We fit out roofed stone stores and crusher feeds, each to one customer's site. Beside the feed opening we need a fixed hydraulic pedestal boom, of the kind used for rock breakers, but carrying a toothed bucket. It rakes stone in, lifts it, swings round and tips it. One operator works it by eye from a distance, so nobody stands in the dust. Some customers will later want a powered tool on the same arm.

Our contractor casts the plinth, and we supply the power unit and control cabinet. Every site lies differently, so the machine must work all round its base. It runs two shifts a day in grit and damp, and fitters with ordinary tools and a mobile crane look after it. It is a middle-priced machine: cost matters, but a stopped feed costs the customer more.

| Need | Target or limit |
|---|---|
| Volume | 40 a year |
| Working load at the teeth, in any position | 750 kg |
| Reach from the slew axis, at plinth-top level | at least 6 m |
| Swing | full circle without end, at least 20°/s |
| Bucket, struck | at least 0.25 m³ |
| Digging force at the teeth, best bucket angle | at least 35 kN |
| Highest point, any position | 6.5 m above the plinth |
| Tail swing | within 1.2 m of the axis |
| Mass, without plinth and power unit | at most 4.5 t |
| Plinth top | 2.0 × 1.7 m; anchors up to 5 mm out of place |
| Oil supply | 37 kW, load sensing, 120 L/min, 25 MPa |
| Supply hose studs | M33 × 2 pressure and return; M27 × 2 drain and load signal |
| Control supply | 24 V DC, fused at 6 A |
| Powered tool | two 25 MPa lines at the arm |
| Stop, power loss or burst hose | load stays up, swing holds |

---

**What loads the machine**

Two cases matter: 750 kg (7.4 kN) held at the teeth, and digging at full oil pressure. With the links at an estimated 755 kg for the boom, 330 kg for the arm and linkage and 395 kg for the bucket, the load at full level reach puts about 106 kN m on the boom's foot pin. Digging is worse for the base. The lift cylinder can make 185 kN m, and 41 kN at the teeth reaches the turret at the foot pin, about 0.8 m above the ring, so I size the ring and drum for 220 kN m. At the plinth top, 1.3 m below that pin, it is 185 + 41 × 1.3 = 238 kN m.

**Bolted down, and turning without end**

A counterweight at the 1.2 m tail limit would need 106 / (9.81 × 1.2) = 9 t, twice the whole mass allowed. The machine is therefore anchored. Cylinders swinging a post would be cheaper than a ring and motor, but they can't go round without end.

I choose a bought four-point ball ring, 1,022 mm across, with internal teeth out of the grit. Thirty M20 bolts hold each ring. On the smaller 822 mm circle the worst bolt sees 4 × 220 / (30 × 0.822) = 36 kN, against 170 kN of preload. The drum below is 711 mm across with a 25 mm wall. It carries about 24 MPa, and just under 40 MPa between the pipe sockets, where 45 mm holes stand about 120 mm apart.

A 63 cm³ motor drives through 20.25 : 1 and a 14-tooth pinion on 74 teeth, 107 : 1 in all. It gives about 15 kN m working torque. The loaded boom at full reach has an inertia of roughly 60,000 kg m², so it reaches 20°/s in about 1.4 s. At 24°/s the motor takes 27 L/min.

**Why the boom is cranked**

The boom is 4,000 mm from pin to pin, the arm 1,900 mm, and the teeth are 1,150 mm from the bucket pin. One lift cylinder must swing the boom through 86°. Under a straight boom, on the same base pin and with its rod pin 1,655 mm out, it would have to close to about 1,070 mm and yet stroke about 880 mm, which no single-stage cylinder does. A rod pin 2,200 mm out would cure that, but would come down to plinth level, among the stone, when the boom is lowered. Raising the knee pin 945 mm above the line of the pins gives a closed length of 1,579 mm and a stroke of 847 mm. The cylinder sits inside the knee, clear of stone.

The boom is a welded box: 12.7 mm back and belly, 9.5 mm sides, S355. Digging at full reach with 185 kN m at the foot leaves 134 kN m beyond the knee, where the box is 450 mm deep and sees about 59 MPa. Just before the fork it is 234 mm deep and sees about 93 MPa, ignoring the relief that the arm cylinder gives. Baffles stand under the ends of the arm cylinder's lugs.

**Force at each hinge**

All cylinders work at 25 MPa.

- **Boom, 120/80:** 283 kN on a lever of 350 to 655 mm. The tightest place is the top of travel: 99 kN m, about 92 after friction, against about 79 needed. At level reach it has 164, about 153 after friction, against 106.
- **Arm, 100/70:** raising the load outward uses the rod side, 100 kN. Fully out, the lever is 427 mm: 43 kN m, rated at 37 after friction and back pressure, against 35 needed. This is the thinnest margin in the machine.
- **Bucket, 85/55:** 142 kN through rockers and a link. It gives 13 kN m when fully curled, against about 10.5 needed. Near its best angle, 142 × 1.03 × 0.344 m = 50 kN m, about 47 after friction.

Taken as bare rods over their full pin-to-pin length, the three would buckle at 2.5, 2.2 and 1.7 times their push. The barrels add to that.

**Pins that fitters can renew**

Pins are hardened, ground 42CrMo4, each held by one M12 cross bolt. Boom foot, elbow and linkage turn on pressed bronze bushes behind dust seals. The elbow's two 70 × 70 mm bushes carry about 240 kN: 24 MPa. Grease enters at the pin head. The bucket cylinder's rod pin is solid, because its load swings round so far that no side is free of stress. Its eye and link have their own nipples.

**Plate work at forty a year**

Castings would need large patterns for few pieces. Cut, rolled and welded plate suits this volume and can be repaired on site. Bosses and pin seats are turned from heavy tube and bored in line after welding. The deck's ring seat and drive seat are milled in one set-up, which sets the pinion square and at its 300 mm centre distance.

Weldments are stress relieved, except the bucket. The furnace would soften its 450 HB lip and its adapters, so these are welded warm. The five teeth are a bought system, pinned on.

**Oil and signals through the middle**

Four steel pipes, welded at both ends, lead from the drum's sockets to a four-passage rotary union with a slip ring. No nut can weep inside the pedestal. The valve bank rides on a shelf behind the cheeks. At 120 L/min the 24 mm bores of the main hose ends see 4.4 m/s.

Six steel tubes run up the boom's back: two for the arm, two for the bucket and two for a tool, whose lines end at shut valves on the arm. Hose loops bridge the elbow outside the fork. Counterbalance valves sit on the cylinders, and a spring-set brake holds the slew. Five solenoids at 0.8 A take 4 A.

**Putting it up and keeping it going**

Stub and pedestal are bolted together and set over the anchors, then ring and turret follow. The union drops through the deck's 250 mm hole, then shelf, valves and slew drive go on. Boom, arm, bucket, link and rockers are pinned on with their cylinders. The shelf is cut back so that the drive lifts straight out. Undoing the stub's 30 bolts frees the machine without breaking the grout.

**Check against the brief**

| Target | Verdict |
|---|---|
| 750 kg anywhere | To be tested: it holds by calculation, but on estimated masses, and the arm at full reach has only about a twentieth in hand; arm and bucket must be weighed before release, and the arm cylinder's bore enlarged if that is used up |
| Reach 6 m | Met: 6.7 m at plinth level |
| Swing | Met: endless, 24°/s |
| Bucket 0.25 m³ | Met: about 0.36 m² × 0.88 m = 0.32 m³ |
| Digging 35 kN | Met: 47 / 1.15 = 41 kN, after friction |
| Height 6.5 m | Met: 5.6 m with everything raised |
| Tail 1.2 m | Shelf corner at 0.75 m; the free hose arches are to be tested with the boom up |
| Mass 4.5 t | Met on estimate: 3.9 t, to be weighed |
| Plinth | Met: plate 1.73 × 1.49 m; 42 mm holes on 30 mm studs allow 6 mm. Anchor pull and concrete are still to be worked out for 238 kN m |
| Oil and hose studs | Met: two M33 × 2, two M27 × 2, at most 100 L/min a motion; 37 kW can't give full flow at full pressure |
| 24 V, 6 A | Met: 4 A |
| Tool lines | Met: two DN16 lines to 25 MPa valves on the arm |
| Load held | Provided for; stop circuit to be tested. The slew brake's torque, and what sets it without the stop button if a slew hose bursts, aren't shown and must be settled first |
| Two shifts in grit | To be tested, once fatigue at the boom's welds and the drum's openings is calculated |
| Cost at 40 a year | Not costed; needs makers' quotes |

Known trade-offs:
- The ring supplier's certified drawing, and a load curve that covers 220 kN m, must be in hand before its seats are cut.
- The bucket keeps its welding stresses.
- With no position sensors, accuracy is the operator's.
- With the boom on, the union has to be tipped and drawn out through a cheek's window. It weighs 48 kg, and the lifting aid it needs isn't in the model yet.

design.py (build123d, millimetres) builds the pieces and their assembly, and ends with product, the parts list, where each made piece names the folder of its shop programs. Its other words: bodies: what moves as one, the first standing still; joins: how the copies of a body hold; joints: a tree, each at 0 in the pose drawn; stops: copies that meet at the end of a range; loops: pins that close a linkage; couples: gears, screws, belts and cables; cables: drawn only; order: each copy with the way it comes from, and how far; show: about six seconds of the product at work; stands: false if it is held, hung or bolted down; mounted: what a wall, door or bench holds; digs: goes into the ground; carries: the load of its use; yearly: how many are made in a year; spec: the ratings, loads, sizes and flows of such a product; drives: what moves each axis; tools: tool points with their payload; unit: two parts of one bought reducer or screw. Part 1 of 4:

FILE: design.py
"""Pedestal boom with a five-tooth bucket: slew, boom, arm and bucket, all hydraulic."""
import math

from build123d import *


# ---------------------------------------------------------------- sizes
# Stock plate, and the room for fitting up round and rolled pieces
P2, P5, P8, P10, P13, P16, P19, P25, P32, P38 = 1.52, 4.76, 7.94, 9.53, 12.7, 15.88, 19.05, 25.4, 31.75, 38.1
ROOT_GAP, RELIEF_R = 2, 10
FIT_UP = 0.2                                       # the welder dresses plasma-cut holes until their piece goes in
FACED = 4                                          # cut off a bolting face, after welding and stress relief
VENT_D = 20

# Base plate and stub; z = 0 is the top of the grout bed
BASE_TURN = -58
BASE_BACK, BASE_FRONT, BASE_W, BASE_T = -530, 1200, 1490, P38
GROUT_D = 200
ANCHOR_D, ANCHOR_HOLE, ANCHOR_H = 30, 42, 115      # the holes take studs that are cast in up to 6 off their place
ANCHOR_FIRST, ANCHOR_PITCH, ANCHOR_ROWS = -450, 260, 7
ANCHOR_SPAN, ANCHOR_COLUMNS = 1300, 6
ANCHOR_ARC_R, ANCHOR_ARC = 520, range(-90, 91, 30)      # round the stub, where the plate's edge is far off
DRUM_D, DRUM_T = 711, P25
FLANGE_D, FLANGE_T = 900, P38 - FACED
FLANGE_BORE = 630                                  # leaves a ledge for the inside fillet weld
Z_JOINT, Z_RING = 230, 470
STUB_H = Z_JOINT - FLANGE_T - BASE_T
DRUM_H = Z_RING - Z_JOINT - 2 * FLANGE_T
STUB_GUSSETS, STUB_GUSSET_TURN = 6, 6

# Openings in the pedestal drum: bearing from +x, and size
Z_INLET = 338
INLETS = [(230, "large"), (210, "small"), (190, "large"), (170, "small")]      # pressure, drain, return, load signal
SOCKET_D, SOCKET_L, SOCKET_OUT, SOCKET_TAP_DEPTH = 45, 46, 15, 24
CONNECTOR_AT, CONNECTOR_PAD, CONNECTOR_H = 262, 60, 24
CONNECTOR_HOLE, CONNECTOR_SCREWS, CONNECTOR_SEAT = 20, 36, 14
HAND_HOLE_AT, HAND_HOLE_SPAN, HAND_HOLE_H, HAND_HOLE_R = 300, 15, 80, 10
DRUM_SEAM_AT, UNION_BRACKETS_AT = 55, (100, 280)

# Steel pipes, welded at both ends, from the sockets to the rotary union's seat: outside and wall, the bore that takes each end and its depth,
# and for each pipe the bearing of its port and the radius of its first bend
PIPE = {"small": (22.225, 2.5), "large": (31.75, 3)}
PIPE_SOCKET, PIPE_SEAT = {"small": 22.5, "large": 32}, 12
PIPE_RUNS = [(335, 235), (245, 200), (155, 200), (65, 235)]

# Slewing ring 014.40.900 (JB/T 2300), internal teeth
RING_D, RING_H, RING_STEP = 1022, 100, 10
RACE_D, BALL_D, BALLS = 900, 40, 60
OUTER_PCD, INNER_PCD, RING_BOLTS, RING_HOLE = 978, 822, 30, 22
INNER_SEAT_D, OUTER_SEAT_D, SPIGOT_PLAY = 778, 901, 0.2                        # the catalogue's bores d and D3, by which the rings are centred
INNER_RING_D = 898
RING_TAP_DEPTH, RING_NIPPLES = 45, 6
MODULE, RING_TEETH, PINION_TEETH, SHIFT, BACKLASH = 10, 74, 14, 0.5, 0.6
PINION_W, SPLINES, SPLINE_MINOR, SPLINE_MAJOR, SPLINE_W = 84, 8, 56, 65, 10    # ISO 14, 8 x 56 x 65
END_PLATE_D, END_PLATE_PCD, PINION_RECESS = 80, 30, 18
GEAR_NIPPLE_AT, GEAR_PORT_AT, GEAR_PORT_D = 125, 90, 90                        # over the ring's teeth, to grease them and to see them
COVER_D, COVER_PCD, COVER_TAP_DEPTH = 140, 116, 18

# Turret: x forward from the slew axis, y up from the deck
DECK_T = P38 - FACED                               # at its rim; the middle stays whole, as the ring's spigot
Z_DECK = Z_RING + RING_H + DECK_T
CHEEK_OUT = 245
CHEEK_IN = CHEEK_OUT - P32
CHEEK_REAR, CHEEK_FRONT, CHEEK_H = -365, 375, 780
WINDOW_REAR, WINDOW_FRONT, WINDOW_SILL, WINDOW_TOP = -135, 150, 25, 255
LIFTING_HOLE, LIFTING_D = (-190, 715), 50
NAME_PLATE_AT, NAME_PLATE_W, NAME_PLATE_H = (-185, 570), 165, 65
NAME_PLATE_SCREWS, NAME_PLATE_TAP_DEPTH = (150, 50), 9
GUSSET_X, GUSSET_W, GUSSET_H = 180, 195, 560
FRONT_WALL_X, FRONT_WALL_H, FRONT_WALL_HOLE = 280, 390, (150, 120, 90)
REAR_WALL_X, REAR_WALL_FROM, REAR_WALL_H = -135, 310, 380
FOOT, LIFT_BASE = (95, 695), (450, 145)
SHELF_Y, SHELF_REAR, SHELF_FRONT, SHELF_W, SHELF_LIP = 575, -690, -380, 590, 60
TAB_AT, TAB_W, TAB_H = (-545, 510), 45, 55
SHELF_BOLTS_X, BRACKET_L, BRACKET_H, BRACKET_TAP_DEPTH = (-620, -440), 305, 70, 26
DRIVE_X = -MODULE * (RING_TEETH - PINION_TEETH) / 2
DRIVE_PILOT, DRIVE_PCD, DRIVE_BOLTS, DRIVE_FLANGE_T = 210, 264, 12, 26
DRIVE_FLANGE_D, DRIVE_SEAT_D = 300, 304            # the deck is spot-faced under the drive's flange
DRIVE_WAY, HOSE_WAY = 312, (-425, 215)             # the shelf is cut back, so that the slew drive lifts out and the main hoses pass
GEARBOX_H, MOTOR_H, PINION_DROP, STAGE_RATIO = 330, 220, 122, 4.5
LEVEL_TUBE_H, FILLER_AT, FILLER_OUT, FILLER_TOP = 170, 265, 142, 375
UNION_D, UNION_SHAFT_D, UNION_H, UNION_DROP = 170, 100, 205, 84
UNION_HOLE = 250                                   # in the deck: the union's screws are drawn through it, and the union lifts out
UNION_LEDGE_D, UNION_SEAL_H, UNION_PORT_R, STEM_PORT_R = 184, 20, 80, 62
UNION_FLANGE, UNION_FLANGE_T, UNION_FLANGE_R, UNION_PCD = 180, 20, 16, 210     # square, to pass a cheek's window
UNION_SEAT_D, UNION_SEAT_T = 280, P32 - FACED
Z_UNION_SEAT = Z_DECK - UNION_DROP - UNION_SEAT_T
UNION_PILOT, UNION_PILOT_H, UNION_DOWEL_D, UNION_DOWEL_R = 40, 6, 8, 75
O_RING_D, O_RING_CORD, O_RING_GROOVE = 30, 3.5, (4.7, 2.8)                     # squeezed 20%, in a groove that it fills to 73%
TONGUE_W, TONGUE_TIP, TONGUE_PLAY, TORQUE_ARM_BOLTS = 40, 68, 3, (160, 220)
BANK_AT, BANK_L, BANK_H, BANK_W, BANK_BOLTS = -530, 140, 160, 440, (90, 340)
BOX_AT, BOX_L, BOX_W, BOX_H, BOX_LID = (-210, 440), 160, 120, 55, 15
BOX_LUGS, BOX_PILLARS, BOX_TAP_DEPTH = (180, 90), (146, 106), 14
CABLE_CLAMP_AT, CABLE_CLAMP_H, CABLE_CLAMP_SCREW = (-335, 550), 27, 9.5
BOARD_L, BOARD_W, BOARD_T, BOARD_HOLES, BOARD_Z = 104, 76, 1.6, (94, 50), 12
TERMINAL_ROWS, TERMINAL_POLES, SOLENOIDS = (-24, 24), 14, 11

# Boom: x from the foot pin to the elbow pin
BOOM_L, BOOM_ANGLE = 4000, 36.2
BOOM_W, BOOM_SIDE_OUT = 320, 150
BACK_KNEE, BACK_R = (1630, 1685), 600
BELLY_KNEE, BELLY_R = (1640, 1075), 120
FOOT_BOSS_D, FOOT_BOSS_L = 133.35, 406
FOOT_R, NOSE_R = FOOT_BOSS_D / 2 + P13, 88
BACK_SPLICE, BELLY_SPLICE, SIDE_SPLICE, BACKING_W = 600, 590, 780, 50          # from the knee
FORK_L, BACK_SHORT, BELLY_SHORT, THROAT = 450, 260, 200, 300                   # from the nose
DRAIN_AT, DRAIN_D = 285, 14                        # from the nose: drains the belly's ledge in front of the throat plate
FOOT_BAFFLE, KNEE_BAFFLE, NOSE_BAFFLE = 750, 1650, 1800
TOE_BAFFLE, LUG_BAFFLE = 738, 1110                 # under both ends of the cylinder's lugs
CORNER_BAR, CORNER_BAR_FROM, CORNER_CLIP = 9.525, 100, 22
KNEE_PIN = (1655, 945)
ARM_CYLINDER_BASE = (1020, 125)                    # along and above the outer back

# Tubes on the boom's back
TUBE_D, TUBE_WALL = PIPE["small"]
TUBE_BEND, TUBE_PITCH, TUBE_H = 70, 54, 45
TUBE_KNEE_IN, TUBE_KNEE_OUT = 170, 285
TUBE_JOG, TUBE_END = (2250, 2420), 2830            # they step out by one pitch, to pass the arm
WIDE_CLAMPS, TWIN_CLAMPS = (370, 950, 1820), (660, 1450, 2120, 2600, 2780)
CLAMP_GAP, CLAMP_CAP_H, CLAMP_END, SADDLE_TAP_DEPTH = 2, 21, 22, 22
CLAMP_BLOCK_W, CLAMP_BLOCK_H = 30, 40              # on the fork's sides
CLAMP_BOLTS = (-2 * TUBE_PITCH, 0, 2 * TUBE_PITCH)

# Arm: x from the elbow pin to the bucket pin
ARM_L, ARM_ANGLE = 1900, -51
ARM_W, ARM_SIDE_OUT, ARM_BOSS_D = 200, 92, 114.3
ARM_BELLY = ARM_BOSS_D / 2 + P10
ARM_HEEL, ARM_TOP, ARM_KINK, ARM_REAR_H = (-45, -ARM_BELLY), (-235, 460), (1500, 85), 295
BRAKE_R = 25
HEEL_PIN, BUCKET_CYLINDER_BASE, ROCKER_PIN = (-430, 345), (30, 510), (1580, 5)
ARM_BAFFLES = (395, 1175)                          # along the back
ARM_VENT_AT = 90                                   # below the back, in the rear wall between the heel plates
ELBOW_COLLAR_D = 170                               # inside the fork
RIB_L, RIB_PITCH, RIBS = 770, 62, 3
TOOL_VALVE_AT, TOOL_VALVE_BOLTS, TOOL_VALVE_H = (720, 170), 36, 45

# Linkage
ROCKER_L, ROCKER_R, ROCKER_W = 420, 66, 76
LINK_L, LINK_W, LINK_OUT, LINK_WEB_L = 410, 76, 95, 200

# Bucket: origin at its pin, x forward and y up as it stands
BUCKET_W, LINK_PIN = 900, (215, 270)
BEAM_TOP, BEAM_LOW, BEAM_DEPTH = (105, 145), -65, 150
BEAM_T, BEAM_CLIP = P13, 30
EAR_R, EAR_TOE, BRIDGE_FROM, BRIDGE_L, BRIDGE_W = 68, 400, 95, 170, 360
SHELL_CROWN, SHELL_HEEL, CROWN_R, HEEL_R, FLOOR_ANGLE = (830, 195), (870, -190), 190, 690, -107
LIP_FROM, LIP_W, LIP_T = 430, 170, P25
LIP_BEVEL, LIP_NOSE, LIP_LAND = 30, 10, 4
LIP_END_LAND = 12                                  # left bare on each end of the lip, for the side wear plate's fillet
SIDE_LEDGE, MOUTH_KINK = 8, (490, -490)
STRAP_W, STRAP_FROM = 70, 460
TEETH, TOOTH_PITCH = 5, 200
TOOTH_W, TOOTH_H, TOOTH_FROM, TOOTH_TIP, TOOTH_LAND = 72, 80, 22, 222, 8
ADAPTER_W, ADAPTER_H, ADAPTER_LEG = 56, 74, 105    # a 10 mm fillet runs round each leg; the outer ones clear the bucket's sides
NOSE_W, NOSE_H, NOSE_TIP, NOSE_END = 46, 60, 115, 28
NOSE_LANDS, NOSE_PLAY, NOSE_FILLET, TOOTH_MOUTH = (14, 24), 0.3, 4, 3          # parallel at root and tip, so that prying can't wedge the tooth off
TOOTH_PIN_AT, TOOTH_PIN_D, TOOTH_HOLE = 50, 12, 15
TOOTH_HOLE_AT = TOOTH_PIN_AT + (TOOTH_HOLE - TOOTH_PIN_D) / 2      # the pin only keeps the tooth on: under load it seats on the nose
DRAFT, CAST_R = 1.5, 3
CUTTER_BOLTS, CUTTER_HOLE = [(555, -505), (640, -510), (630, -610)], 22
CUTTER_EDGE, CUTTER_BEVEL, CUTTER_LAND = [(475, -495), (500, -700), (590, -815)], 25, 3

# Pin joints. For each pin size: head, seat tube, lock collar, cross bolt
PIN_SIZES = {80: (90, 114.3, 102, 120), 70: (80, 114.3, 92, 110), 60: (68, 95.25, 82, 100), 50: (58, 82.55, 72, 90)}
PIN_PLAY, PIN_HEAD_T, PIN_OVER, LEAD_IN = 0.2, 6, 3, 1
LOCK_L, LOCK_AT, LOCK_HOLE = 28, 15, 13
SEAT_L, KNEE_SEAT_L, SMALL_SEAT_L = 40, 94, 29
LIFT_LUG_OUT, KNEE_LUG_OUT, SMALL_LUG_OUT, FORK_OUT = 86, 140, 65, 160
LINK_BOSS_D, BOSS_L, HALF_BOSS_L = 95.25, 236, 82
HALF_BOSS_NIPPLE, HALF_BOSS_TURN = 46, 150         # over the middle of its bush
BUSH_WALL, BUSH_PRESS = 5, 0.09                    # a bush is as long as its bore
TUBE_BORES = {80: 73.025, 70: 63.5, 60: 53.975, 50: 44.45}                     # of the stock, for each finished bore
SEAL_W, SEAL_ROOM, SEAL_PRESS = 5, 6, 0.2
GROOVE_W, GROOVE_DEPTH, SEAL_SQUEEZE = 6, 1.2, 0.9
CHANNEL_W, FEED_D = 4, 4
NIPPLE_D, NIPPLE_PITCH, NIPPLE_TAP, GREASE_D, GREASE_DEPTH = 16, 1.5, 14, 6, 160
KNEE_OUTLET, LINKAGE_OUTLET = 165, 0               # from the cross bolt, so that the grease comes out near the pin's neutral axis

# Hoses and their ends: hose, thread, pitch, across flats, length, stud (ISO 9974), bore. The hose is compact SAE 100R19, 28 MPa, in DN10, DN16 and DN25.
HOSE = {"thin": (17, 18, 1.5, 24, 60, 12, 10), "small": (25, 27, 2, 32, 75, 16, 16), "large": (38, 33, 2, 41, 90, 18, 24)}
HOSE_BEND = {"thin": 75, "small": 125, "large": 180}      # as laid; the least that they may have is 65, 100 and 150
NUT_END = 29
ELBOWS = {"small": ("small", 30, 90), "large": ("large", 38, 45), "cylinder": ("small", 30, 45)}      # hose, radius and angle
COUPLING_L, COUPLING_GRIP, CABLE_D, CABLE_BEND = 60, 22, 10, 31

# Cylinders: bore, rod, outside, base and rod pin, eye width, barrel end and valve block from the base pin
# At 25 MPa and full stroke the rods of lift, arm and bucket are 4.3, 3.5 and 3 times from buckling.
CYLINDERS = {"lift": (120, 80, 140, (70, 80), 90, 1370, 740), "arm": (100, 70, 115, (50, 50), 70, 1370, 250), "bucket": (85, 55, 100, (50, 60), 70, 1090, 380)}
FEED_TUBE_D, BAND_W, BANDS = 20, 20, {"lift": (810, 1190), "arm": (560,), "bucket": (700,)}
GLAND_L, GLAND_OUT = 110, 70
EYE_WALL = 22                                      # round the pin, with the bush
CUSHION_L, SPEAR_D, CUSHION_PLAY = 50, 32, 0.2
BOOM_RANGE, ARM_RANGE, BUCKET_RANGE = (-72, 14), (-64, 48), (-125, 30)         # raising is positive

# Hexagon heads and nuts: across flats, head, nut
HEX = {8: (13, 5.3, 6.8), 10: (16, 6.4, 8.4), 12: (18, 7.5, 10.8), 16: (24, 10, 14.8), 20: (30, 12.5, 18), 30: (46, 18.7, 25.6)}
PITCH = {3: 0.5, 4: 0.7, 6: 1, 8: 1.25, 10: 1.5, 12: 1.75, 16: 2, 20: 2.5, 30: 3.5}
CLEARANCE = {4: 4.5, 8: 9, 10: 11, 12: 13.5}
WASHER = {"lock": (21.4, 39, 3.4), "heavy": (21, 40, 8), "anchor": (31, 68, 10)}

UP, DOWN = (Align.CENTER, Align.CENTER, Align.MIN), (Align.CENTER, Align.CENTER, Align.MAX)
ALONG_X = Rot(0, 90, 0)


# ---------------------------------------------------------------- plane geometry
def polar(r, angle, about=(0, 0)):
    return about[0] + r * math.cos(math.radians(angle)), about[1] + r * math.sin(math.radians(angle))


def heading(a, b):
    return math.degrees(math.atan2(b[1] - a[1], b[0] - a[0]))


def tangent(point, centre, r, side):
    """Where a line from point touches a circle; side 1 is the left of the line from the centre to point."""
    return polar(r, heading(centre, point) + side * math.degrees(math.acos(r / math.dist(point, centre))), centre)


def meet(a, ra, b, rb):
    """The point ra from a and rb from b, on the left of the line from a to b."""
    d = math.dist(a, b)
    return polar(ra, heading(a, b) + math.degrees(math.acos((ra**2 + d**2 - rb**2) / (2 * ra * d))), a)


def swung(point, angle, about=(0, 0)):
    return polar(math.dist(point, about), heading(about, point) + angle, about)


class Run:
    """A straight stretch of plate: places are given along it, and to its left."""

    def __init__(self, start, end):
        self.start, self.end, self.angle, self.length = start[:2], end[:2], heading(start, end), math.dist(start[:2], end[:2])

    def at(self, along, left=0):
        return polar(left, self.angle + 90, polar(along, self.angle, self.start))

    def short(self, of_end, left=0):
        return self.at(self.length - of_end, left)

    def beside(self, left):
        return Run(self.at(0, left), self.short(0, left))

    def cross(self, other):
        turn = math.sin(math.radians(other.angle - self.angle))
        return self.at(math.dist(self.start, other.start) * math.sin(math.radians(other.angle - heading(self.start, other.start))) / turn)

    def square(self, along):
        return Run(self.at(along), self.at(along, -1))

    def place(self, along, left=0):
        return Pos(*self.at(along, left)) * Rot(0, 0, self.angle)

    def across(self, along, left=0):
        """For a cross plate: its y to the left of the run, its thickness along it."""
        return self.place(along, left) * ALONG_X


def turn_at(before, corner, after):
    return (heading(corner, after) - heading(before, corner) + 180) % 360 - 180


def parallel(path, left):
    """A path of (x, y) and (x, y, radius), moved to its left."""
    runs = [Run(a, b).beside(left) for a, b in zip(path, path[1:])]
    corners = [(*p.cross(q), c[2] - math.copysign(1, turn_at(a, c, b)) * left) for p, q, a, c, b in zip(runs, runs[1:], path, path[1:], path[2:])]
    return [runs[0].start, *corners, runs[-1].end]


# ---------------------------------------------------------------- sketches
def profile(corners):
    """A face through corners (x, y), rounded where a radius is given as well."""
    clockwise = sum(a[0] * b[1] - a[1] * b[0] for a, b in zip(corners, corners[1:] + corners[:1])) < 0
    with BuildSketch() as sketch:
        Polygon(*[c[:2] for c in (corners[::-1] if clockwise else corners)], align=None)
        for x, y, r in [c for c in corners if len(c) == 3]:
            fillet(sketch.vertices().sort_by_distance((x, y, 0))[0], r)
    return sketch.sketch


def lobed(lobes):
    """A face drawn anticlockwise round circles (x, y, radius); a negative radius is a hollow, and (x, y) a corner."""
    lobes = [(*lobe, 0)[:3] for lobe in lobes]
    ways = [heading(a, b) - 90 - math.degrees(math.asin((b[2] - a[2]) / math.dist(a[:2], b[:2]))) for a, b in zip(lobes, lobes[1:] + lobes[:1])]
    with BuildSketch() as sketch:
        with BuildLine():
            for k, (a, b) in enumerate(zip(lobes, lobes[1:] + lobes[:1])):
                if a[2]:
                    sweep_angle = (ways[k] - ways[k - 1]) % 360 - (360 if a[2] < 0 else 0)
                    ThreePointArc(*[polar(a[2], ways[k - 1] + sweep_angle * part, a) for part in (0, 0.5, 1)])
                Line(polar(a[2], ways[k], a), polar(b[2], ways[k], b))
        make_face()
    return sketch.sketch


def strip(path, t):
    """The edge of a bent plate: one surface follows path, and the metal lies t to its left."""
    return profile(path + parallel(path, t)[::-1])


def half_section(corners):
    """(radius, z) corners, to be revolved about z."""
    return Plane.XZ * profile(corners)


def hexagon(across_flats, z=0):
    with BuildSketch(Plane.XY.offset(z)) as sketch:
        RegularPolygon(across_flats / 2, 6, major_radius=False)
    return sketch.sketch


def gear_outline(teeth, thickness, r_in, r_out):
    """20 degree involute teeth, thickness wide on the pitch circle, the first one on +x."""
    pitch_r = MODULE * teeth / 2
    base_r = pitch_r * math.cos(math.radians(20))
    involute = lambda r: math.degrees(math.tan(a := math.acos(min(base_r / r, 1))) - a)
    half = lambda r: math.degrees(thickness / 2 / pitch_r) + involute(pitch_r) - involute(r)
    low = max(r_in, base_r)
    radii = [low + (r_out - low) * (k / 5) ** 1.5 for k in range(6)]
    with BuildSketch() as sketch:
        with BuildLine():
            for k in range(teeth):
                middle, step = 360 * k / teeth, 360 / teeth
                for way in (-1, 1):
                    Spline(*[polar(r, middle + way * half(r)) for r in radii])
                    if low > r_in:
                        Line(polar(r_in, middle + way * half(low)), polar(low, middle + way * half(low)))
                ThreePointArc(*[polar(r_out, middle + way * half(r_out)) for way in (-1, 0, 1)])
                ThreePointArc(polar(r_in, middle + half(low)), polar(r_in, middle + step / 2), polar(r_in, middle + step - half(low)))
        make_face()
    return sketch.sketch


def spline_corners(play=0):
    """The straight-sided spline of the drive's output shaft."""
    w, minor, major = (SPLINE_W - play) / 2, (SPLINE_MINOR - play) / 2, (SPLINE_MAJOR - play) / 2
    tooth = [(math.sqrt(minor**2 - w**2), -w), (math.sqrt(major**2 - w**2), -w), (math.sqrt(major**2 - w**2), w), (math.sqrt(minor**2 - w**2), w),
             polar(minor, 180 / SPLINES)]
    return [swung(corner, 360 * k / SPLINES) for k in range(SPLINES) for corner in tooth]


def circle_of(diameter, count, first=0, about=(0, 0)):
    return [polar(diameter / 2, first + 360 * k / count, about) for k in range(count)]


def corners_of(size, about=(0, 0)):
    return [(about[0] + i * size[0] / 2, about[1] + j * size[1] / 2) for i in (-1, 1) for j in (-1, 1)]


def aim(point, way):
    """A place whose z points along way."""
    return Location(Plane(origin=point, z_dir=way))


def radial(r, angle, z):
    return Rot(0, 0, angle) * Pos(r, 0, z) * ALONG_X


def drill(places, d, depth):
    """Solids that make flat-bottomed holes below places."""
    return [place * Solid.make_cylinder(d / 2, depth, Plane(origin=(0, 0, -depth))) for place in places]


def tap(places, d, depth, pitch=None, drilled=None):
    """Solids that make tapped blind holes below places, with the drill's run-on and point."""
    pitch = pitch or PITCH[d]
    core, drilled = (d - pitch) / 2, drilled or depth + 3 * pitch
    with BuildPart() as hole:
        revolve(half_section([(0, 1), (d / 2, 1), (d / 2, -depth), (core, -depth), (core, -drilled), (0, -drilled - 0.6 * core)]), Axis.Z)
    return [place * hole.part for place in places]


def plate(outline, t, holes=()):
    """A flat plate on z = 0, with through holes (x, y, diameter)."""
    with BuildPart() as part:
        extrude(outline, amount=t, dir=(0, 0, 1))
        for x, y, d in holes:
            with Locations((x, y, 0)):
                Cylinder(d / 2, t, align=UP, mode=Mode.SUBTRACT)
    return part.part


def bent_plate(path, t, width):
    with BuildPart() as part:
        extrude(strip(path, t), amount=width / 2, both=True)
    return part.part


def rectangle(x0, y0, x1, y1, r=0):
    return profile([(x, y, r) if r else (x, y) for x, y in ((x0, y0), (x1, y0), (x1, y1), (x0, y1))])


def disc(d, bore=0):
    with BuildSketch() as sketch:
        Circle(d / 2)
        if bore:
            Circle(bore / 2, mode=Mode.SUBTRACT)
    return sketch.sketch


def seat_hole(point, pin):
    return *point, PIN_SIZES[pin][1] + 2 * FIT_UP


# ---------------------------------------------------------------- lines of the links
NOSE = (BOOM_L, 0)
LOWER_BACK, OUTER_BACK = Run(tangent(BACK_KNEE, (0, 0), FOOT_R, 1), BACK_KNEE), Run(BACK_KNEE, tangent(BACK_KNEE, NOSE, NOSE_R, -1))
LOWER_BELLY, OUTER_BELLY = Run(tangent(BELLY_KNEE, (0, 0), FOOT_R, -1), BELLY_KNEE), Run(BELLY_KNEE, tangent(BELLY_KNEE, NOSE, NOSE_R, 1))
KNEE_BACK_PATH = [LOWER_BACK.start, (*BACK_KNEE, BACK_R), OUTER_BACK.at(BACK_SPLICE)]
KNEE_BELLY_PATH = [LOWER_BELLY.start, (*BELLY_KNEE, BELLY_R), OUTER_BELLY.at(BELLY_SPLICE)]
BOOM_INSIDE = 2 * (BOOM_SIDE_OUT - P10)
UNDER_BACK, OVER_BELLY = OUTER_BACK.beside(-P13), OUTER_BELLY.beside(P13)
FORK_FROM = OUTER_BACK.length - FORK_L
BACK_BAR_PATH = parallel([LOWER_BACK.at(CORNER_BAR_FROM), KNEE_BACK_PATH[1], OUTER_BACK.short(FORK_L + 20)], -P13 - CORNER_BAR / 2)
BELLY_BAR_PATH = parallel([LOWER_BELLY.at(CORNER_BAR_FROM), KNEE_BELLY_PATH[1], OUTER_BELLY.short(FORK_L + 20)], P13 + CORNER_BAR / 2)

ARM_BACK, ARM_FLOOR = Run(ARM_TOP, ARM_KINK), Run(ARM_HEEL, (ARM_L, -ARM_BELLY))
ARM_CHIN = Run(ARM_HEEL, ARM_BACK.at(0, -ARM_REAR_H))
ARM_BELLY_PATH = [ARM_FLOOR.end, (*ARM_HEEL, BRAKE_R + P10), (*ARM_CHIN.end, BRAKE_R + P10), ARM_BACK.at(0, -P10)]
ARM_BACK_PATH = [ARM_TOP, (*ARM_KINK, BRAKE_R + P10), tangent(ARM_KINK, (ARM_L, 0), ARM_BELLY, -1)]
ARM_INSIDE = 2 * (ARM_SIDE_OUT - P10)

CROWN, FLOOR = Run(BEAM_TOP, SHELL_CROWN), Run(SHELL_HEEL, polar(LIP_FROM + LIP_W, FLOOR_ANGLE, SHELL_HEEL))
SHELL_BENDS = [(*SHELL_CROWN, CROWN_R + P10), (*SHELL_HEEL, HEEL_R + P10)]
BEAM_PATH = [(BEAM_TOP[0] + BEAM_DEPTH, BEAM_LOW), (BEAM_TOP[0], BEAM_LOW, BRAKE_R + BEAM_T), (*BEAM_TOP, BRAKE_R + BEAM_T), CROWN.at(BEAM_DEPTH)]
SHELL_PATH = [CROWN.at(BEAM_DEPTH), *SHELL_BENDS, FLOOR.at(LIP_FROM)]
STRAP_PATH = parallel([CROWN.at(STRAP_FROM), *SHELL_BENDS, FLOOR.at(LIP_FROM - 30)], FIT_UP)
BUCKET_INSIDE = BUCKET_W - 2 * P10
BEAM_BACK_X = BEAM_TOP[0] + BEAM_DEPTH - 25
BEAM_ROOF = CROWN.beside(-BEAM_T).cross(Run((BEAM_BACK_X, 0), (BEAM_BACK_X, 1)))
MOUTH = Run(FLOOR.short(20, -30), MOUTH_KINK)
EAR_BACK = Run(tangent(CROWN.at(EAR_TOE, 15), LINK_PIN, EAR_R, 1), CROWN.at(EAR_TOE, 15))

TUBE_KNEE = [LOWER_BACK.short(TUBE_KNEE_IN, TUBE_H), OUTER_BACK.at(TUBE_KNEE_OUT, TUBE_H)]
TUBE_INLET = [LOWER_BACK.at(680, 180), LOWER_BACK.at(680, TUBE_H)]
TOOL_INLET = [LOWER_BACK.at(s, h) for s, h in ((270, 180), (270, TUBE_H), (415, TUBE_H), (520, 95), (680, TUBE_H))]


def tube_corners(kind, side=1):
    """In space, from the tube's own plane; side 1 is the near tube."""
    if kind == "arm":
        return [(*corner, 0) for corner in (*TUBE_INLET, TUBE_KNEE[0], Run(*TUBE_KNEE).short(120))]
    flat = [*(TOOL_INLET if kind == "tool" else TUBE_INLET), *TUBE_KNEE, OUTER_BACK.at(TUBE_JOG[0], TUBE_H)]
    return [(*corner, 0) for corner in flat] + [(*OUTER_BACK.at(s, TUBE_H), side * TUBE_PITCH) for s in (TUBE_JOG[1], TUBE_END)]


def pipe_corners(k):
    """In from a socket, across to the place under its port, and up."""
    (inlet, _), (port, bend) = INLETS[k], PIPE_RUNS[k]
    flat = [polar(DRUM_D / 2 + SOCKET_OUT - SOCKET_L + PIPE_SEAT, inlet), polar(bend, inlet), polar(STEM_PORT_R, port)]
    return [*[(*corner, Z_INLET) for corner in flat], (*flat[-1], Z_UNION_SEAT + PIPE_SEAT)]


def linkage(curl):
    """In the arm: the bucket's link pin, and the pin that rockers, link and rod share."""
    x, y = swung(LINK_PIN, curl - ARM_ANGLE)
    return (ARM_L + x, y), meet(ROCKER_PIN, ROCKER_L, (ARM_L + x, y), LINK_L)


def cylinder_length(name, angle):
    """From pin to pin, with its joint turned by angle."""
    if name == "lift":
        return math.dist(LIFT_BASE, [a + b for a, b in zip(FOOT, swung(KNEE_PIN, BOOM_ANGLE + angle))])
    if name == "arm":
        return math.dist(OUTER_BACK.at(*ARM_CYLINDER_BASE), [a + b for a, b in zip(NOSE, swung(HEEL_PIN, ARM_ANGLE - BOOM_ANGLE + angle))])
    return math.dist(BUCKET_CYLINDER_BASE, linkage(angle)[1])


STROKES = {name: sorted(cylinder_length(name, end) for end in ends) for name, ends in (("lift", BOOM_RANGE), ("arm", ARM_RANGE), ("bucket", BUCKET_RANGE))}

# ---------------------------------------------------------------- hole patterns and ports
ANCHORS = [(ANCHOR_FIRST + ANCHOR_PITCH * i, ANCHOR_SPAN * (j / (ANCHOR_COLUMNS - 1) - 0.5)) for i in range(ANCHOR_ROWS) for j in range(ANCHOR_COLUMNS)
           if i in (0, ANCHOR_ROWS - 1) or j in (0, ANCHOR_COLUMNS - 1)] + [polar(ANCHOR_ARC_R, angle) for angle in ANCHOR_ARC]
GUSSET_BEARINGS = [STUB_GUSSET_TURN + 360 * k / STUB_GUSSETS for k in range(STUB_GUSSETS)]
INNER_BOLTS, OUTER_BOLTS = circle_of(INNER_PCD, RING_BOLTS), circle_of(OUTER_PCD, RING_BOLTS)
DRIVE_HOLES = circle_of(DRIVE_PCD, DRIVE_BOLTS, 180 / DRIVE_BOLTS)
UNION_HOLES = [polar(UNION_PCD / 2, angle) for angle, _ in PIPE_RUNS]      # a screw beside each port
UNION_TURN = PIPE_RUNS[0][0] + 45
UNION_DOWEL = polar(UNION_DOWEL_R, UNION_TURN)
TORQUE_ARM_HOLES = [(x, 0) for x in TORQUE_ARM_BOLTS]
END_PLATE_HOLES = circle_of(END_PLATE_PCD, 2)
GEAR_NIPPLE, GEAR_PORT = (polar(MODULE * RING_TEETH / 2, angle) for angle in (GEAR_NIPPLE_AT, GEAR_PORT_AT))
COVER_HOLES = circle_of(COVER_PCD, 4, 45)
COVER_TAPS = [Pos(*GEAR_PORT) * Pos(*p, P38) for p in COVER_HOLES]
DECK_TAPS = {20: OUTER_BOLTS, 16: [(DRIVE_X + x, y) for x, y in DRIVE_HOLES], 12: TORQUE_ARM_HOLES, 10: [GEAR_NIPPLE]}
NAME_PLATE_TAPS = [Pos(*p, P32) for p in corners_of(NAME_PLATE_SCREWS, NAME_PLATE_AT)]
SHELF_HOLES = [(x, side * (CHEEK_OUT - P25 / 2)) for x in SHELF_BOLTS_X for side in (-1, 1)]
BANK_HOLES = corners_of(BANK_BOLTS, (BANK_AT, 0))
BRACKET_TAPS = [aim((x, SHELF_Y, P25 / 2), (0, 1, 0)) for x in SHELF_BOLTS_X]
CHEEK_TAPS = [aim((x, y, 0), (0, 0, -1)) for x, y in (*corners_of(BOX_LUGS, BOX_AT), (CABLE_CLAMP_AT[0] - CABLE_CLAMP_SCREW, CABLE_CLAMP_AT[1]))]
HALF_BOSS_TAP, HALF_BOSS_DEPTHS = radial(LINK_BOSS_D / 2, 0, HALF_BOSS_NIPPLE), (SEAL_ROOM, 60 + SEAL_ROOM)
ROD_EYE_TAP = radial(CYLINDERS["bucket"][3][1] / 2 + EYE_WALL, 90, 0)
ARM_VENT = aim(ARM_BACK.at(0, -ARM_VENT_AT), polar(-1, ARM_BACK.angle))
PAD_HOLES = [(12, side * TOOL_VALVE_BOLTS / 2) for side in (-1, 1)]
INLET_Z = Z_INLET - Z_JOINT - FLANGE_T
CONNECTOR_HOLES = [(side * CONNECTOR_SCREWS / 2, 0) for side in (-1, 1)]
HAND_HOLE = (HAND_HOLE_AT, HAND_HOLE_SPAN, INLET_Z, HAND_HOLE_H)
SHELF_PATH = [(-SHELF_W / 2, SHELF_LIP), (-SHELF_W / 2, 0, 2 * P8 + P8), (SHELF_W / 2, 0, 2 * P8 + P8), (SHELF_W / 2, SHELF_LIP)]
TOOTH_ROW = [TOOTH_PITCH * (k - (TEETH - 1) / 2) for k in range(TEETH)]

STEM_PORTS = [(polar(STEM_PORT_R, angle), size) for (angle, _), (_, size) in zip(PIPE_RUNS, INLETS)]
UNION_PORTS = [(radial(UNION_PORT_R, angle, z), size) for angle, z, size in ((148, 105, "large"), (135, 150, "thin"), (212, 65, "large"), (135, 183, "thin"))]
MOTOR_PORTS = [(Pos(x, y, MOTOR_H), "thin") for x, y in ((0, 0), (55, 0), (0, TUBE_PITCH), (55, -TUBE_PITCH))]         # left, right, drain, brake
BANK_MAINS = [(Pos(BANK_L / 2, side * 188, 50) * ALONG_X, "large") for side in (1, -1)]                                # pressure, return
BANK_FRONT = [(aim((BANK_L / 2, y, z), (1, 0, 0)), size) for y, z, size in (
    (-2 * TUBE_PITCH, 60, "small"), (-2 * TUBE_PITCH, 120, "small"), (-TUBE_PITCH, 120, "thin"), (163, 135, "thin"))]  # boom, brake release, load signal
BANK_TOP = [(Pos(x, TUBE_PITCH * k, BANK_H), "small" if k else "thin") for k in (-1, 1, 2, 0) for x in (35, -35)]      # arm, bucket, tool, slew
TOOL_PORT = [(aim((-45, 0, TOOL_VALVE_H / 2), (-1, 0, 0)), "small")]
GLAND_PORTS = [aim((x, -BOX_W / 2, 32), (0, -1, 0)) for x in (-35, 35)]


def cylinder_ports(name):
    outside, block = CYLINDERS[name][2], CYLINDERS[name][6]
    if name == "bucket":
        return [(aim((block, outside / 2 - 3, 70 * side), (0, -1, 0)), "small") for side in (1, -1)]
    return [(aim((block - 45, outside / 2 + 28, 29 * side), (-1, 0, 0)), "small") for side in (1, -1)]


def port_holes(ports):
    return [hole for place, size in ports for hole in drill([place * Pos(0, 0, 2)], HOSE[size][1], HOSE[size][5] + 6)]


# ---------------------------------------------------------------- base and pedestal
def make_base_plate():
    return plate(rectangle(BASE_BACK, -BASE_W / 2, BASE_FRONT, BASE_W / 2, 10), BASE_T, [(*p, ANCHOR_HOLE) for p in ANCHORS] + [(0, 0, GROUT_D)])


def rolled_drum(height):
    """Rolled from one strip, with the seam on +x."""
    with BuildPart() as drum:
        extrude(disc(DRUM_D, DRUM_D - 2 * DRUM_T), amount=height)
    return drum.part


def make_stub():
    return rolled_drum(STUB_H)


def make_stub_gusset():
    foot, head = 95, (FLANGE_D - DRUM_D) / 2 - 30
    return plate(profile([(15, 0), (foot, 0), (foot, 20), (head, STUB_H), (15, STUB_H), (0, STUB_H - 15), (0, 15)]), P16)


def make_lower_flange():
    return plate(disc(FLANGE_D, FLANGE_BORE), FLANGE_T, [(*p, RING_HOLE) for p in INNER_BOLTS])


def make_upper_flange():
    """Carries the inner ring on its whole width, and centres it on a spigot."""
    with BuildPart() as flange:
        add(make_lower_flange())
        extrude(disc(INNER_SEAT_D - SPIGOT_PLAY, FLANGE_BORE), amount=P38)
    return flange.part


def wall_patch(bearing, span, z, height, inside, t):
    """A piece of a round wall, with round corners."""
    with BuildPart() as patch:
        revolve(Rot(0, 0, bearing - span / 2) * (Plane.XZ * rectangle(inside, z - height / 2, inside + t, z + height / 2)), Axis.Z, span)
        fillet([e for e in patch.edges().filter_by(GeomType.LINE) if e.length < height], HAND_HOLE_R)
    return patch.part


def make_drum():
    with BuildPart() as drum:
        add(rolled_drum(DRUM_H))
        add(wall_patch(*HAND_HOLE, DRUM_D / 2 - 1.5 * DRUM_T, 2 * DRUM_T), mode=Mode.SUBTRACT)
        add(drill([radial(DRUM_D / 2 + 1, angle, INLET_Z) for angle, _ in INLETS], SOCKET_D, 2 * DRUM_T), mode=Mode.SUBTRACT)
        add(drill([radial(DRUM_D / 2 + 1, CONNECTOR_AT, INLET_Z)], CONNECTOR_HOLE, 2 * DRUM_T), mode=Mode.SUBTRACT)
    return drum.part


def make_connector_pad():
    half = CONNECTOR_PAD / 2
    return plate(rectangle(-half, -half, half, half, 6), P13, [(0, 0, CONNECTOR_HOLE), *[(*p, 6) for p in CONNECTOR_HOLES]])


def make_union_bracket():
    """Carries the rotary union's seat, and passes under the pinion"""
    wall, top = math.sqrt((DRUM_D / 2 - DRUM_T) ** 2 - (P25 / 2) ** 2), Z_UNION_SEAT
    inner, outer = UNION_SEAT_D / 2 - 45, UNION_SEAT_D / 2 + 40
    return plate(profile([(wall, 330), (wall, 420), (outer, 420, 30), (outer, top, 20), (inner, top), (inner, top - 50, 30), (outer, 330, 40)]), P25)


def make_union_seat():
    ports = [(*p, HOSE[size][6]) for p, size in STEM_PORTS]
    with BuildPart() as part:
        add(plate(disc(UNION_SEAT_D, UNION_PILOT), UNION_SEAT_T, [*ports, *[(*p, 12) for p in UNION_HOLES], (*UNION_DOWEL, UNION_DOWEL_D + SPIGOT_PLAY)]))
        for p, size in STEM_PORTS:
            r = PIPE_SOCKET[size] / 2
            with Locations(p):
                Cylinder(r, PIPE_SEAT, align=UP, mode=Mode.SUBTRACT)
            with Locations((*p, PIPE_SEAT)):
                Cone(r, 0, 0.6 * r, align=UP, mode=Mode.SUBTRACT)                        # the drill's point
    return part.part


def pedestal_pipe(k):
    """It bends where no hose could"""
    return tube(pipe_corners(k), *PIPE[INLETS[k][1]])


def make_pressure_pipe():
    return pedestal_pipe(0)


def make_drain_pipe():
    return pedestal_pipe(1)


def make_return_pipe():
    return pedestal_pipe(2)


def make_signal_pipe():
    return pedestal_pipe(3)


# ---------------------------------------------------------------- turret
def make_deck():
    """The ring's seat and spigot and the drive's seat and pilot are cut in one set-up, which sets the pinion square and at its centre distance."""
    taps = [(*p, d) for d, points in DECK_TAPS.items() for p in points]
    with BuildPart() as deck:
        add(plate(disc(RING_D, UNION_HOLE), P38, [(DRIVE_X, 0, DRIVE_PILOT), (*GEAR_PORT, GEAR_PORT_D), *taps]))
        extrude(disc(RING_D, OUTER_SEAT_D - SPIGOT_PLAY), amount=FACED, mode=Mode.SUBTRACT)
        add(drill([Pos(DRIVE_X, 0, P38)], DRIVE_SEAT_D, FACED), mode=Mode.SUBTRACT)
        add(tap(COVER_TAPS, 8, COVER_TAP_DEPTH), mode=Mode.SUBTRACT)
    return deck.part


def make_service_cover():
    """Shuts the port over the slew gear"""
    return plate(disc(COVER_D), P5, [(*p, CLEARANCE[8]) for p in COVER_HOLES])


def make_torque_arm():
    """Its tongue turns the rotary union's body with the turret, and lets it float"""
    w, tail = TONGUE_W / 2, TORQUE_ARM_BOLTS[1] + 25
    half = [(TONGUE_TIP, w - 4), (TONGUE_TIP + 4, w), (UNION_HOLE / 2, w), (TORQUE_ARM_BOLTS[0], w + 15, 20), (tail, w + 15, 8)]
    return plate(profile(half + [(x, -y, *r) for x, y, *r in half[::-1]]), P16, [(*p, CLEARANCE[12]) for p in TORQUE_ARM_HOLES])


def cheek(taps, size, depth):
    with BuildPart() as part:
        outline = [(CHEEK_REAR, 0), (CHEEK_FRONT, 0), (CHEEK_FRONT, 335, 60), (160, CHEEK_H, 60), (-220, CHEEK_H, 60), (CHEEK_REAR, 620, 60)]
        add(plate(profile(outline), P32, [seat_hole(FOOT, 70), (*LIFTING_HOLE, LIFTING_D)]))
        window = [(WINDOW_REAR, WINDOW_SILL, 16), (WINDOW_FRONT, WINDOW_SILL, 16), (WINDOW_FRONT, WINDOW_TOP, 55), (WINDOW_REAR, WINDOW_TOP, 55)]
        extrude(profile(window), amount=P32, mode=Mode.SUBTRACT)
        add(tap(taps, size, depth), mode=Mode.SUBTRACT)
    return part.part


def make_near_cheek():
    return cheek(NAME_PLATE_TAPS, 4, NAME_PLATE_TAP_DEPTH)


def make_far_cheek():
    """Tapped for the junction box and its cable clamp"""
    return cheek(CHEEK_TAPS, 6, BOX_TAP_DEPTH)


def make_cheek_gusset():
    return plate(profile([(65, 0), (GUSSET_W, 0), (GUSSET_W, 275), (80, GUSSET_H), (0, GUSSET_H), (0, 95), (65, 95, 12)]), P19)


def make_front_wall():
    y, z, d = FRONT_WALL_HOLE
    return plate(rectangle(-CHEEK_IN, 0, CHEEK_IN, FRONT_WALL_H), P19, [(y, z, d), (-y, z, d)])


def make_rear_wall():
    return plate(rectangle(-CHEEK_IN, 0, CHEEK_IN, REAR_WALL_H), P19)


def make_lift_lug():
    wall = FRONT_WALL_X + P19
    return plate(lobed([(wall + 15, 0), (470, 0), (*LIFT_BASE, 88), (wall + 20, 240), (wall, 240), (wall, 15)]), P32, [seat_hole(LIFT_BASE, 70)])


def make_shelf_bracket():
    tip, low = CHEEK_REAR - BRACKET_L, SHELF_Y - BRACKET_H
    with BuildPart() as bracket:
        extrude(profile([(CHEEK_REAR, low), (CHEEK_REAR, SHELF_Y), (tip, SHELF_Y), (tip, SHELF_Y - 20), (tip + 45, low, 20)]), amount=P25)
        add(tap(BRACKET_TAPS, 12, BRACKET_TAP_DEPTH), mode=Mode.SUBTRACT)
    return bracket.part


def make_bracket_tab():
    return plate(rectangle(-TAB_W / 2, -TAB_H / 2, TAB_W / 2, TAB_H / 2, 4), P8)


def make_shelf():
    with BuildPart() as shelf:
        extrude(Plane.YZ.offset(SHELF_REAR) * strip(SHELF_PATH, P8), amount=SHELF_FRONT - SHELF_REAR)
        add(drill([Pos(DRIVE_X, 0, P8)], DRIVE_WAY, P8), mode=Mode.SUBTRACT)
        extrude(rectangle(HOSE_WAY[0], -HOSE_WAY[1], DRIVE_X, HOSE_WAY[1], 10), amount=P8, mode=Mode.SUBTRACT)
        add(drill([Pos(*p, P8) for p in SHELF_HOLES], CLEARANCE[12], P8) + drill([Pos(*p, P8) for p in BANK_HOLES], CLEARANCE[10], P8), mode=Mode.SUBTRACT)
    return shelf.part


def make_name_plate():
    outline = rectangle(-NAME_PLATE_W / 2, -NAME_PLATE_H / 2, NAME_PLATE_W / 2, NAME_PLATE_H / 2, 3)
    return plate(outline, P2, [(*p, CLEARANCE[4]) for p in corners_of(NAME_PLATE_SCREWS)])


def make_end_plate():
    return plate(disc(END_PLATE_D), P10, [(*p, 13) for p in END_PLATE_HOLES])


def make_terminal_board():
    return plate(rectangle(-BOARD_L / 2, -BOARD_W / 2, BOARD_L / 2, BOARD_W / 2), BOARD_T, [(*p, 3.2) for p in corners_of(BOARD_HOLES)])


# ---------------------------------------------------------------- boom
def make_knee_back():
    return bent_plate(KNEE_BACK_PATH, -P13, BOOM_W)


def make_knee_belly():
    return bent_plate(KNEE_BELLY_PATH, P13, BOOM_W)


def make_outer_back():
    return plate(rectangle(BACK_SPLICE, -BOOM_W / 2, OUTER_BACK.length - BACK_SHORT, BOOM_W / 2), P13)


def make_outer_belly():
    return plate(rectangle(BELLY_SPLICE, -BOOM_W / 2, OUTER_BELLY.length - BELLY_SHORT, BOOM_W / 2), P13, [(OUTER_BELLY.length - DRAIN_AT, 0, DRAIN_D)])


def foot_notch(part, t):
    """A side plate's end, cut back to sit on the foot boss."""
    with BuildPart() as notched:
        add(part)
        Cylinder(FOOT_BOSS_D / 2 + FIT_UP, t, align=UP, mode=Mode.SUBTRACT)
    return notched.part


def make_knee_side():
    back = parallel([LOWER_BACK.at(35), KNEE_BACK_PATH[1], OUTER_BACK.at(SIDE_SPLICE)], -P13)
    belly = parallel([LOWER_BELLY.at(35), *KNEE_BELLY_PATH[1:]], P13)
    return foot_notch(plate(profile([*back, OVER_BELLY.cross(OUTER_BACK.square(SIDE_SPLICE)), belly[1], belly[0]]), P10), P10)


def make_outer_side():
    return plate(profile([edge.cross(OUTER_BACK.square(s))
                          for edge, s in ((UNDER_BACK, SIDE_SPLICE), (UNDER_BACK, FORK_FROM), (OVER_BELLY, FORK_FROM), (OVER_BELLY, SIDE_SPLICE))]), P10)


def make_foot_doubler():
    """With a fish mouth, which eases the load into the side."""
    back, belly = LOWER_BACK.beside(-P13), LOWER_BELLY.beside(P13)
    outline = [back.at(35), back.at(480), back.at(480, -14), (*Run((0, 0), KNEE_PIN).at(215, 40), 25), belly.at(500, 14), belly.at(500), belly.at(35)]
    return foot_notch(plate(profile(outline), P8), P8)


def make_fork_plate():
    root = OUTER_BACK.square(FORK_FROM)
    belly_end, back_end = OUTER_BELLY.length - BELLY_SHORT + ROOT_GAP, OUTER_BACK.length - BACK_SHORT + ROOT_GAP
    outline = [OVER_BELLY.cross(root), OVER_BELLY.at(belly_end), OUTER_BELLY.at(belly_end), (*NOSE, NOSE_R), OUTER_BACK.at(back_end), UNDER_BACK.at(back_end),
               UNDER_BACK.cross(root)]
    return plate(lobed(outline), P25, [seat_hole(NOSE, 70)])


def box_depth(back, belly, along, flange):
    return math.floor(min(math.dist(back.at(s, -flange), back.square(s).cross(belly.beside(flange))) for s in (along, along + P10)))


def cross_plate(width, back, belly, along, flange):
    """A baffle that hangs square from the inside of the back, with clipped corners and a vent"""
    w, h = width / 2, box_depth(back, belly, along, flange)
    half = [(w - CORNER_CLIP, 0), (w, -CORNER_CLIP), (w, CORNER_CLIP - h), (w - CORNER_CLIP, -h)]
    return plate(profile(half + [(-x, y) for x, y in half[::-1]]), P10, [(0, -round(h / 2), VENT_D)])

def make_foot_baffle():
    return cross_plate(BOOM_INSIDE, LOWER_BACK, LOWER_BELLY, FOOT_BAFFLE, P13)


def make_knee_baffle():
    return cross_plate(BOOM_INSIDE, LOWER_BACK, LOWER_BELLY, KNEE_BAFFLE, P13)


def make_toe_baffle():
    return cross_plate(BOOM_INSIDE, OUTER_BACK, OUTER_BELLY, TOE_BAFFLE, P13)


def make_lug_baffle():
    return cross_plate(BOOM_INSIDE, OUTER_BACK, OUTER_BELLY, LUG_BAFFLE, P13)


def make_nose_baffle():
    return cross_plate(BOOM_INSIDE, OUTER_BACK, OUTER_BELLY, NOSE_BAFFLE, P13)


THROAT_H = box_depth(OUTER_BACK, OUTER_BELLY, OUTER_BACK.length - THROAT, P13)
THROAT_VENT = (0, -round(THROAT_H / 2))


def make_throat_plate():
    """Welded on all four edges, it shuts the box against the weather; a screw plugs its vent after stress relief"""
    return plate(rectangle(P25 - FORK_OUT, -THROAT_H, FORK_OUT - P25, 0), P10, [(*THROAT_VENT, 8)])


def make_backing_strip():
    """Under each butt weld of the boom"""
    return plate(rectangle(-BACKING_W / 2, -130, BACKING_W / 2, 130), P8)


def corner_bar(middle):
    """Tacked to a side plate, it backs one of the box's four long seams"""
    return bent_plate(parallel(middle, -CORNER_BAR / 2), CORNER_BAR, CORNER_BAR)


def make_back_bar():
    return corner_bar(BACK_BAR_PATH)


def make_belly_bar():
    return corner_bar(BELLY_BAR_PATH)


def make_knee_lug():
    root = [LOWER_BELLY.short(520), KNEE_BELLY_PATH[1], OUTER_BELLY.at(500)]
    edge = [(KNEE_PIN[0] + x, KNEE_PIN[1] + y, r) for x, y, r in ((270, -62, 350), (30, -102, 250), (-230, -50, 300))]
    return plate(profile([*root, OUTER_BELLY.at(500, -15), *edge, LOWER_BELLY.short(520, -15)]), P25, [seat_hole(KNEE_PIN, 80)])


def make_cylinder_lug():
    x, y = ARM_CYLINDER_BASE
    return plate(lobed([(x - 290, 0), (x + 115, 0), (x + 115, 15), (x, y, 65), (x - 290, 15)]), P19, [seat_hole((x, y), 50)])


def tube_path(corners):
    with BuildLine() as path:
        FilletPolyline(*corners, radius=TUBE_BEND)
    return path.wire()


def tube(corners, d=TUBE_D, wall=TUBE_WALL):
    with BuildPart() as part:
        with BuildSketch(Plane(origin=corners[0], z_dir=polar(1, heading(*corners[:2])))):
            Circle(d / 2)
            Circle(d / 2 - wall, mode=Mode.SUBTRACT)
        sweep(path=tube_path(corners))
    return part.part


def make_arm_tube():
    return tube(tube_corners("arm"))


def make_near_bucket_tube():
    return tube(tube_corners("bucket"))


def make_far_bucket_tube():
    return mirror(make_near_bucket_tube(), Plane.XY)


def make_near_tool_tube():
    return tube(tube_corners("tool"))


def make_far_tool_tube():
    return mirror(make_near_tool_tube(), Plane.XY)


def make_clamp_filler():
    """An offcut of tube for each empty seat, so that the cap's bolts squeeze solid metal"""
    return plate(disc(TUBE_D, TUBE_D - 2 * TUBE_WALL), P19)


def clamp_bolts(tubes, y):
    return [aim((x, y, P19 / 2), (0, 1, 0)) for x in (CLAMP_BOLTS if tubes > 2 else [0])]


def clamp_half(tubes, y0, y1):
    """A comb across the boom's back, with a seat for each tube."""
    half = TUBE_PITCH * (tubes - 1) / 2 + CLAMP_END
    return plate(rectangle(-half, y0, half, y1), P19, [(TUBE_PITCH * (k - (tubes - 1) / 2), TUBE_H, TUBE_D) for k in range(tubes)])


def saddle(tubes):
    with BuildPart() as part:
        add(clamp_half(tubes, 0, TUBE_H - CLAMP_GAP / 2))
        add(tap(clamp_bolts(tubes, TUBE_H - CLAMP_GAP / 2), 8, SADDLE_TAP_DEPTH), mode=Mode.SUBTRACT)
    return part.part


def clamp_cap(tubes):
    with BuildPart() as part:
        add(clamp_half(tubes, TUBE_H + CLAMP_GAP / 2, TUBE_H + CLAMP_CAP_H))
        add(drill(clamp_bolts(tubes, TUBE_H + CLAMP_CAP_H), CLEARANCE[8], CLAMP_CAP_H), mode=Mode.SUBTRACT)
    return part.part


def make_clamp_block():
    """Carries the last saddle where it overhangs the fork."""
    return plate(rectangle(-CLAMP_BLOCK_W / 2, -CLAMP_BLOCK_H, CLAMP_BLOCK_W / 2, 0), P19)


def make_wide_saddle():
    return saddle(6)


def make_wide_cap():
    return clamp_cap(6)


def make_twin_saddle():
    return saddle(2)


def make_twin_cap():
    return clamp_cap(2)


# ---------------------------------------------------------------- arm and linkage
def make_arm_belly():
    """The box breathes through the hole in its rear wall while it is welded and stress relieved; then a screw plugs it"""
    with BuildPart() as belly:
        add(bent_plate(ARM_BELLY_PATH, -P10, ARM_W))
        add(drill([ARM_VENT * Pos(0, 0, 1)], 8, P10 + 2), mode=Mode.SUBTRACT)
    return belly.part


def make_arm_back():
    return bent_plate(ARM_BACK_PATH, -P10, ARM_W)


def arm_plate(outline, t, holes=()):
    """The elbow boss lies on the belly, so its hole opens to that edge."""
    with BuildPart() as part:
        add(plate(profile(outline), t, [(0, 0, ARM_BOSS_D + 2 * FIT_UP), *holes]))
        extrude(rectangle(-25, -ARM_BELLY, 30, 0), amount=t, mode=Mode.SUBTRACT)
    return part.part


def make_arm_side():
    belly, back = parallel(ARM_BELLY_PATH, -P10), parallel(ARM_BACK_PATH, -P10)
    outline = [Run(*belly[:2]).at(32), *belly[1:], back[1], Run(*back[1:]).short(32)]
    return arm_plate(outline, P10, [(*ROCKER_PIN, LINK_BOSS_D + 2 * FIT_UP), (ARM_L, 0, ARM_BOSS_D + 2 * FIT_UP)])


def make_arm_doubler():
    low, heel = parallel(ARM_BELLY_PATH, -P10)[:2]
    return arm_plate([(470, low[1]), heel, ARM_CHIN.at(200, -P10), (-80, 290, 60), (400, 215), (400, 195), (190, 90, 45), (470, low[1] + 20)], P8)


def make_elbow_collar():
    """Closes the ring of metal round the elbow boss, on the side to which digging pulls it"""
    return plate(disc(ELBOW_COLLAR_D, ARM_BOSS_D + 2 * FIT_UP), P16)


def make_root_baffle():
    return cross_plate(ARM_INSIDE, ARM_BACK, ARM_FLOOR, ARM_BAFFLES[0], P10)


def make_tip_baffle():
    return cross_plate(ARM_INSIDE, ARM_BACK, ARM_FLOOR, ARM_BAFFLES[1], P10)


def make_heel_plate():
    toe = ARM_BAFFLES[0]
    with BuildPart() as heel:
        outline = [ARM_CHIN.at(200, -20), ARM_BACK.at(toe, -20), ARM_BACK.at(toe, 15), (*BUCKET_CYLINDER_BASE, 62), (-180, 390, 165), (*HEEL_PIN, 62),
                   ARM_CHIN.at(200, 15)]
        add(plate(lobed(outline), P19, [seat_hole(HEEL_PIN, 50), seat_hole(BUCKET_CYLINDER_BASE, 50), (*ARM_TOP, 2 * RELIEF_R)]))
        extrude(profile([ARM_HEEL, ARM_BELLY_PATH[2], ARM_TOP, ARM_KINK]), amount=P19, mode=Mode.SUBTRACT)
    return heel.part


def make_arm_rib():
    with BuildPart() as rib:
        extrude(profile([(0, 0), (RIB_L, 0), (RIB_L - P19, -P19), (P19, -P19)]), amount=P25 / 2, both=True)
    return rib.part


def make_valve_pad():
    return plate(rectangle(-45, -30, 45, 30, 6), P16, [(*p, 8) for p in PAD_HOLES])


def make_rocker():
    with BuildPart() as rocker:
        with BuildSketch() as outline:
            with Locations((0, 0), (ROCKER_L, 0)):
                Circle(ROCKER_R)
            Rectangle(ROCKER_L, ROCKER_W, align=(Align.MIN, Align.CENTER))
            fillet([v for v in outline.vertices() if abs(v.Y) > 1], 120)
            with Locations((0, 0), (ROCKER_L, 0)):
                Circle(seat_hole((0, 0), 60)[2] / 2, mode=Mode.SUBTRACT)
        extrude(amount=P25)
    return rocker.part


def make_link_plate():
    return plate(rectangle(0, -LINK_W / 2, LINK_L, LINK_W / 2), P25, [(x, 0, LINK_BOSS_D + 2 * FIT_UP) for x in (0, LINK_L)])


def make_link_web():
    half = LINK_OUT - P25
    return plate(rectangle(-LINK_WEB_L / 2, -half, LINK_WEB_L / 2, half), P16)


# ---------------------------------------------------------------- bucket
def make_bucket_beam():
    return bent_plate(BEAM_PATH, -BEAM_T, BUCKET_INSIDE)


def make_beam_back():
    """Closes the beam to a box, and is welded to both sides; its vent is welded shut last"""
    return plate(rectangle(-BUCKET_INSIDE / 2, 0, BUCKET_INSIDE / 2, math.floor(BEAM_ROOF[1] - BEAM_LOW - BEAM_T)), P10, [(0, 30, 10)])


def make_beam_baffle():
    """Inside the beam, under each ear"""
    _, low, top, _ = parallel(BEAM_PATH, -BEAM_T)
    front = Run(low, top)
    return plate(profile([(BEAM_BACK_X, low[1]), front.at(0, -BEAM_CLIP), front.at(BEAM_CLIP), front.short(BEAM_CLIP), Run(top, BEAM_ROOF).at(BEAM_CLIP),
                          BEAM_ROOF]), P16)


def make_bucket_shell():
    return bent_plate(SHELL_PATH, -P10, BUCKET_INSIDE)


def make_wear_strap():
    return bent_plate(STRAP_PATH, P10, STRAP_W)
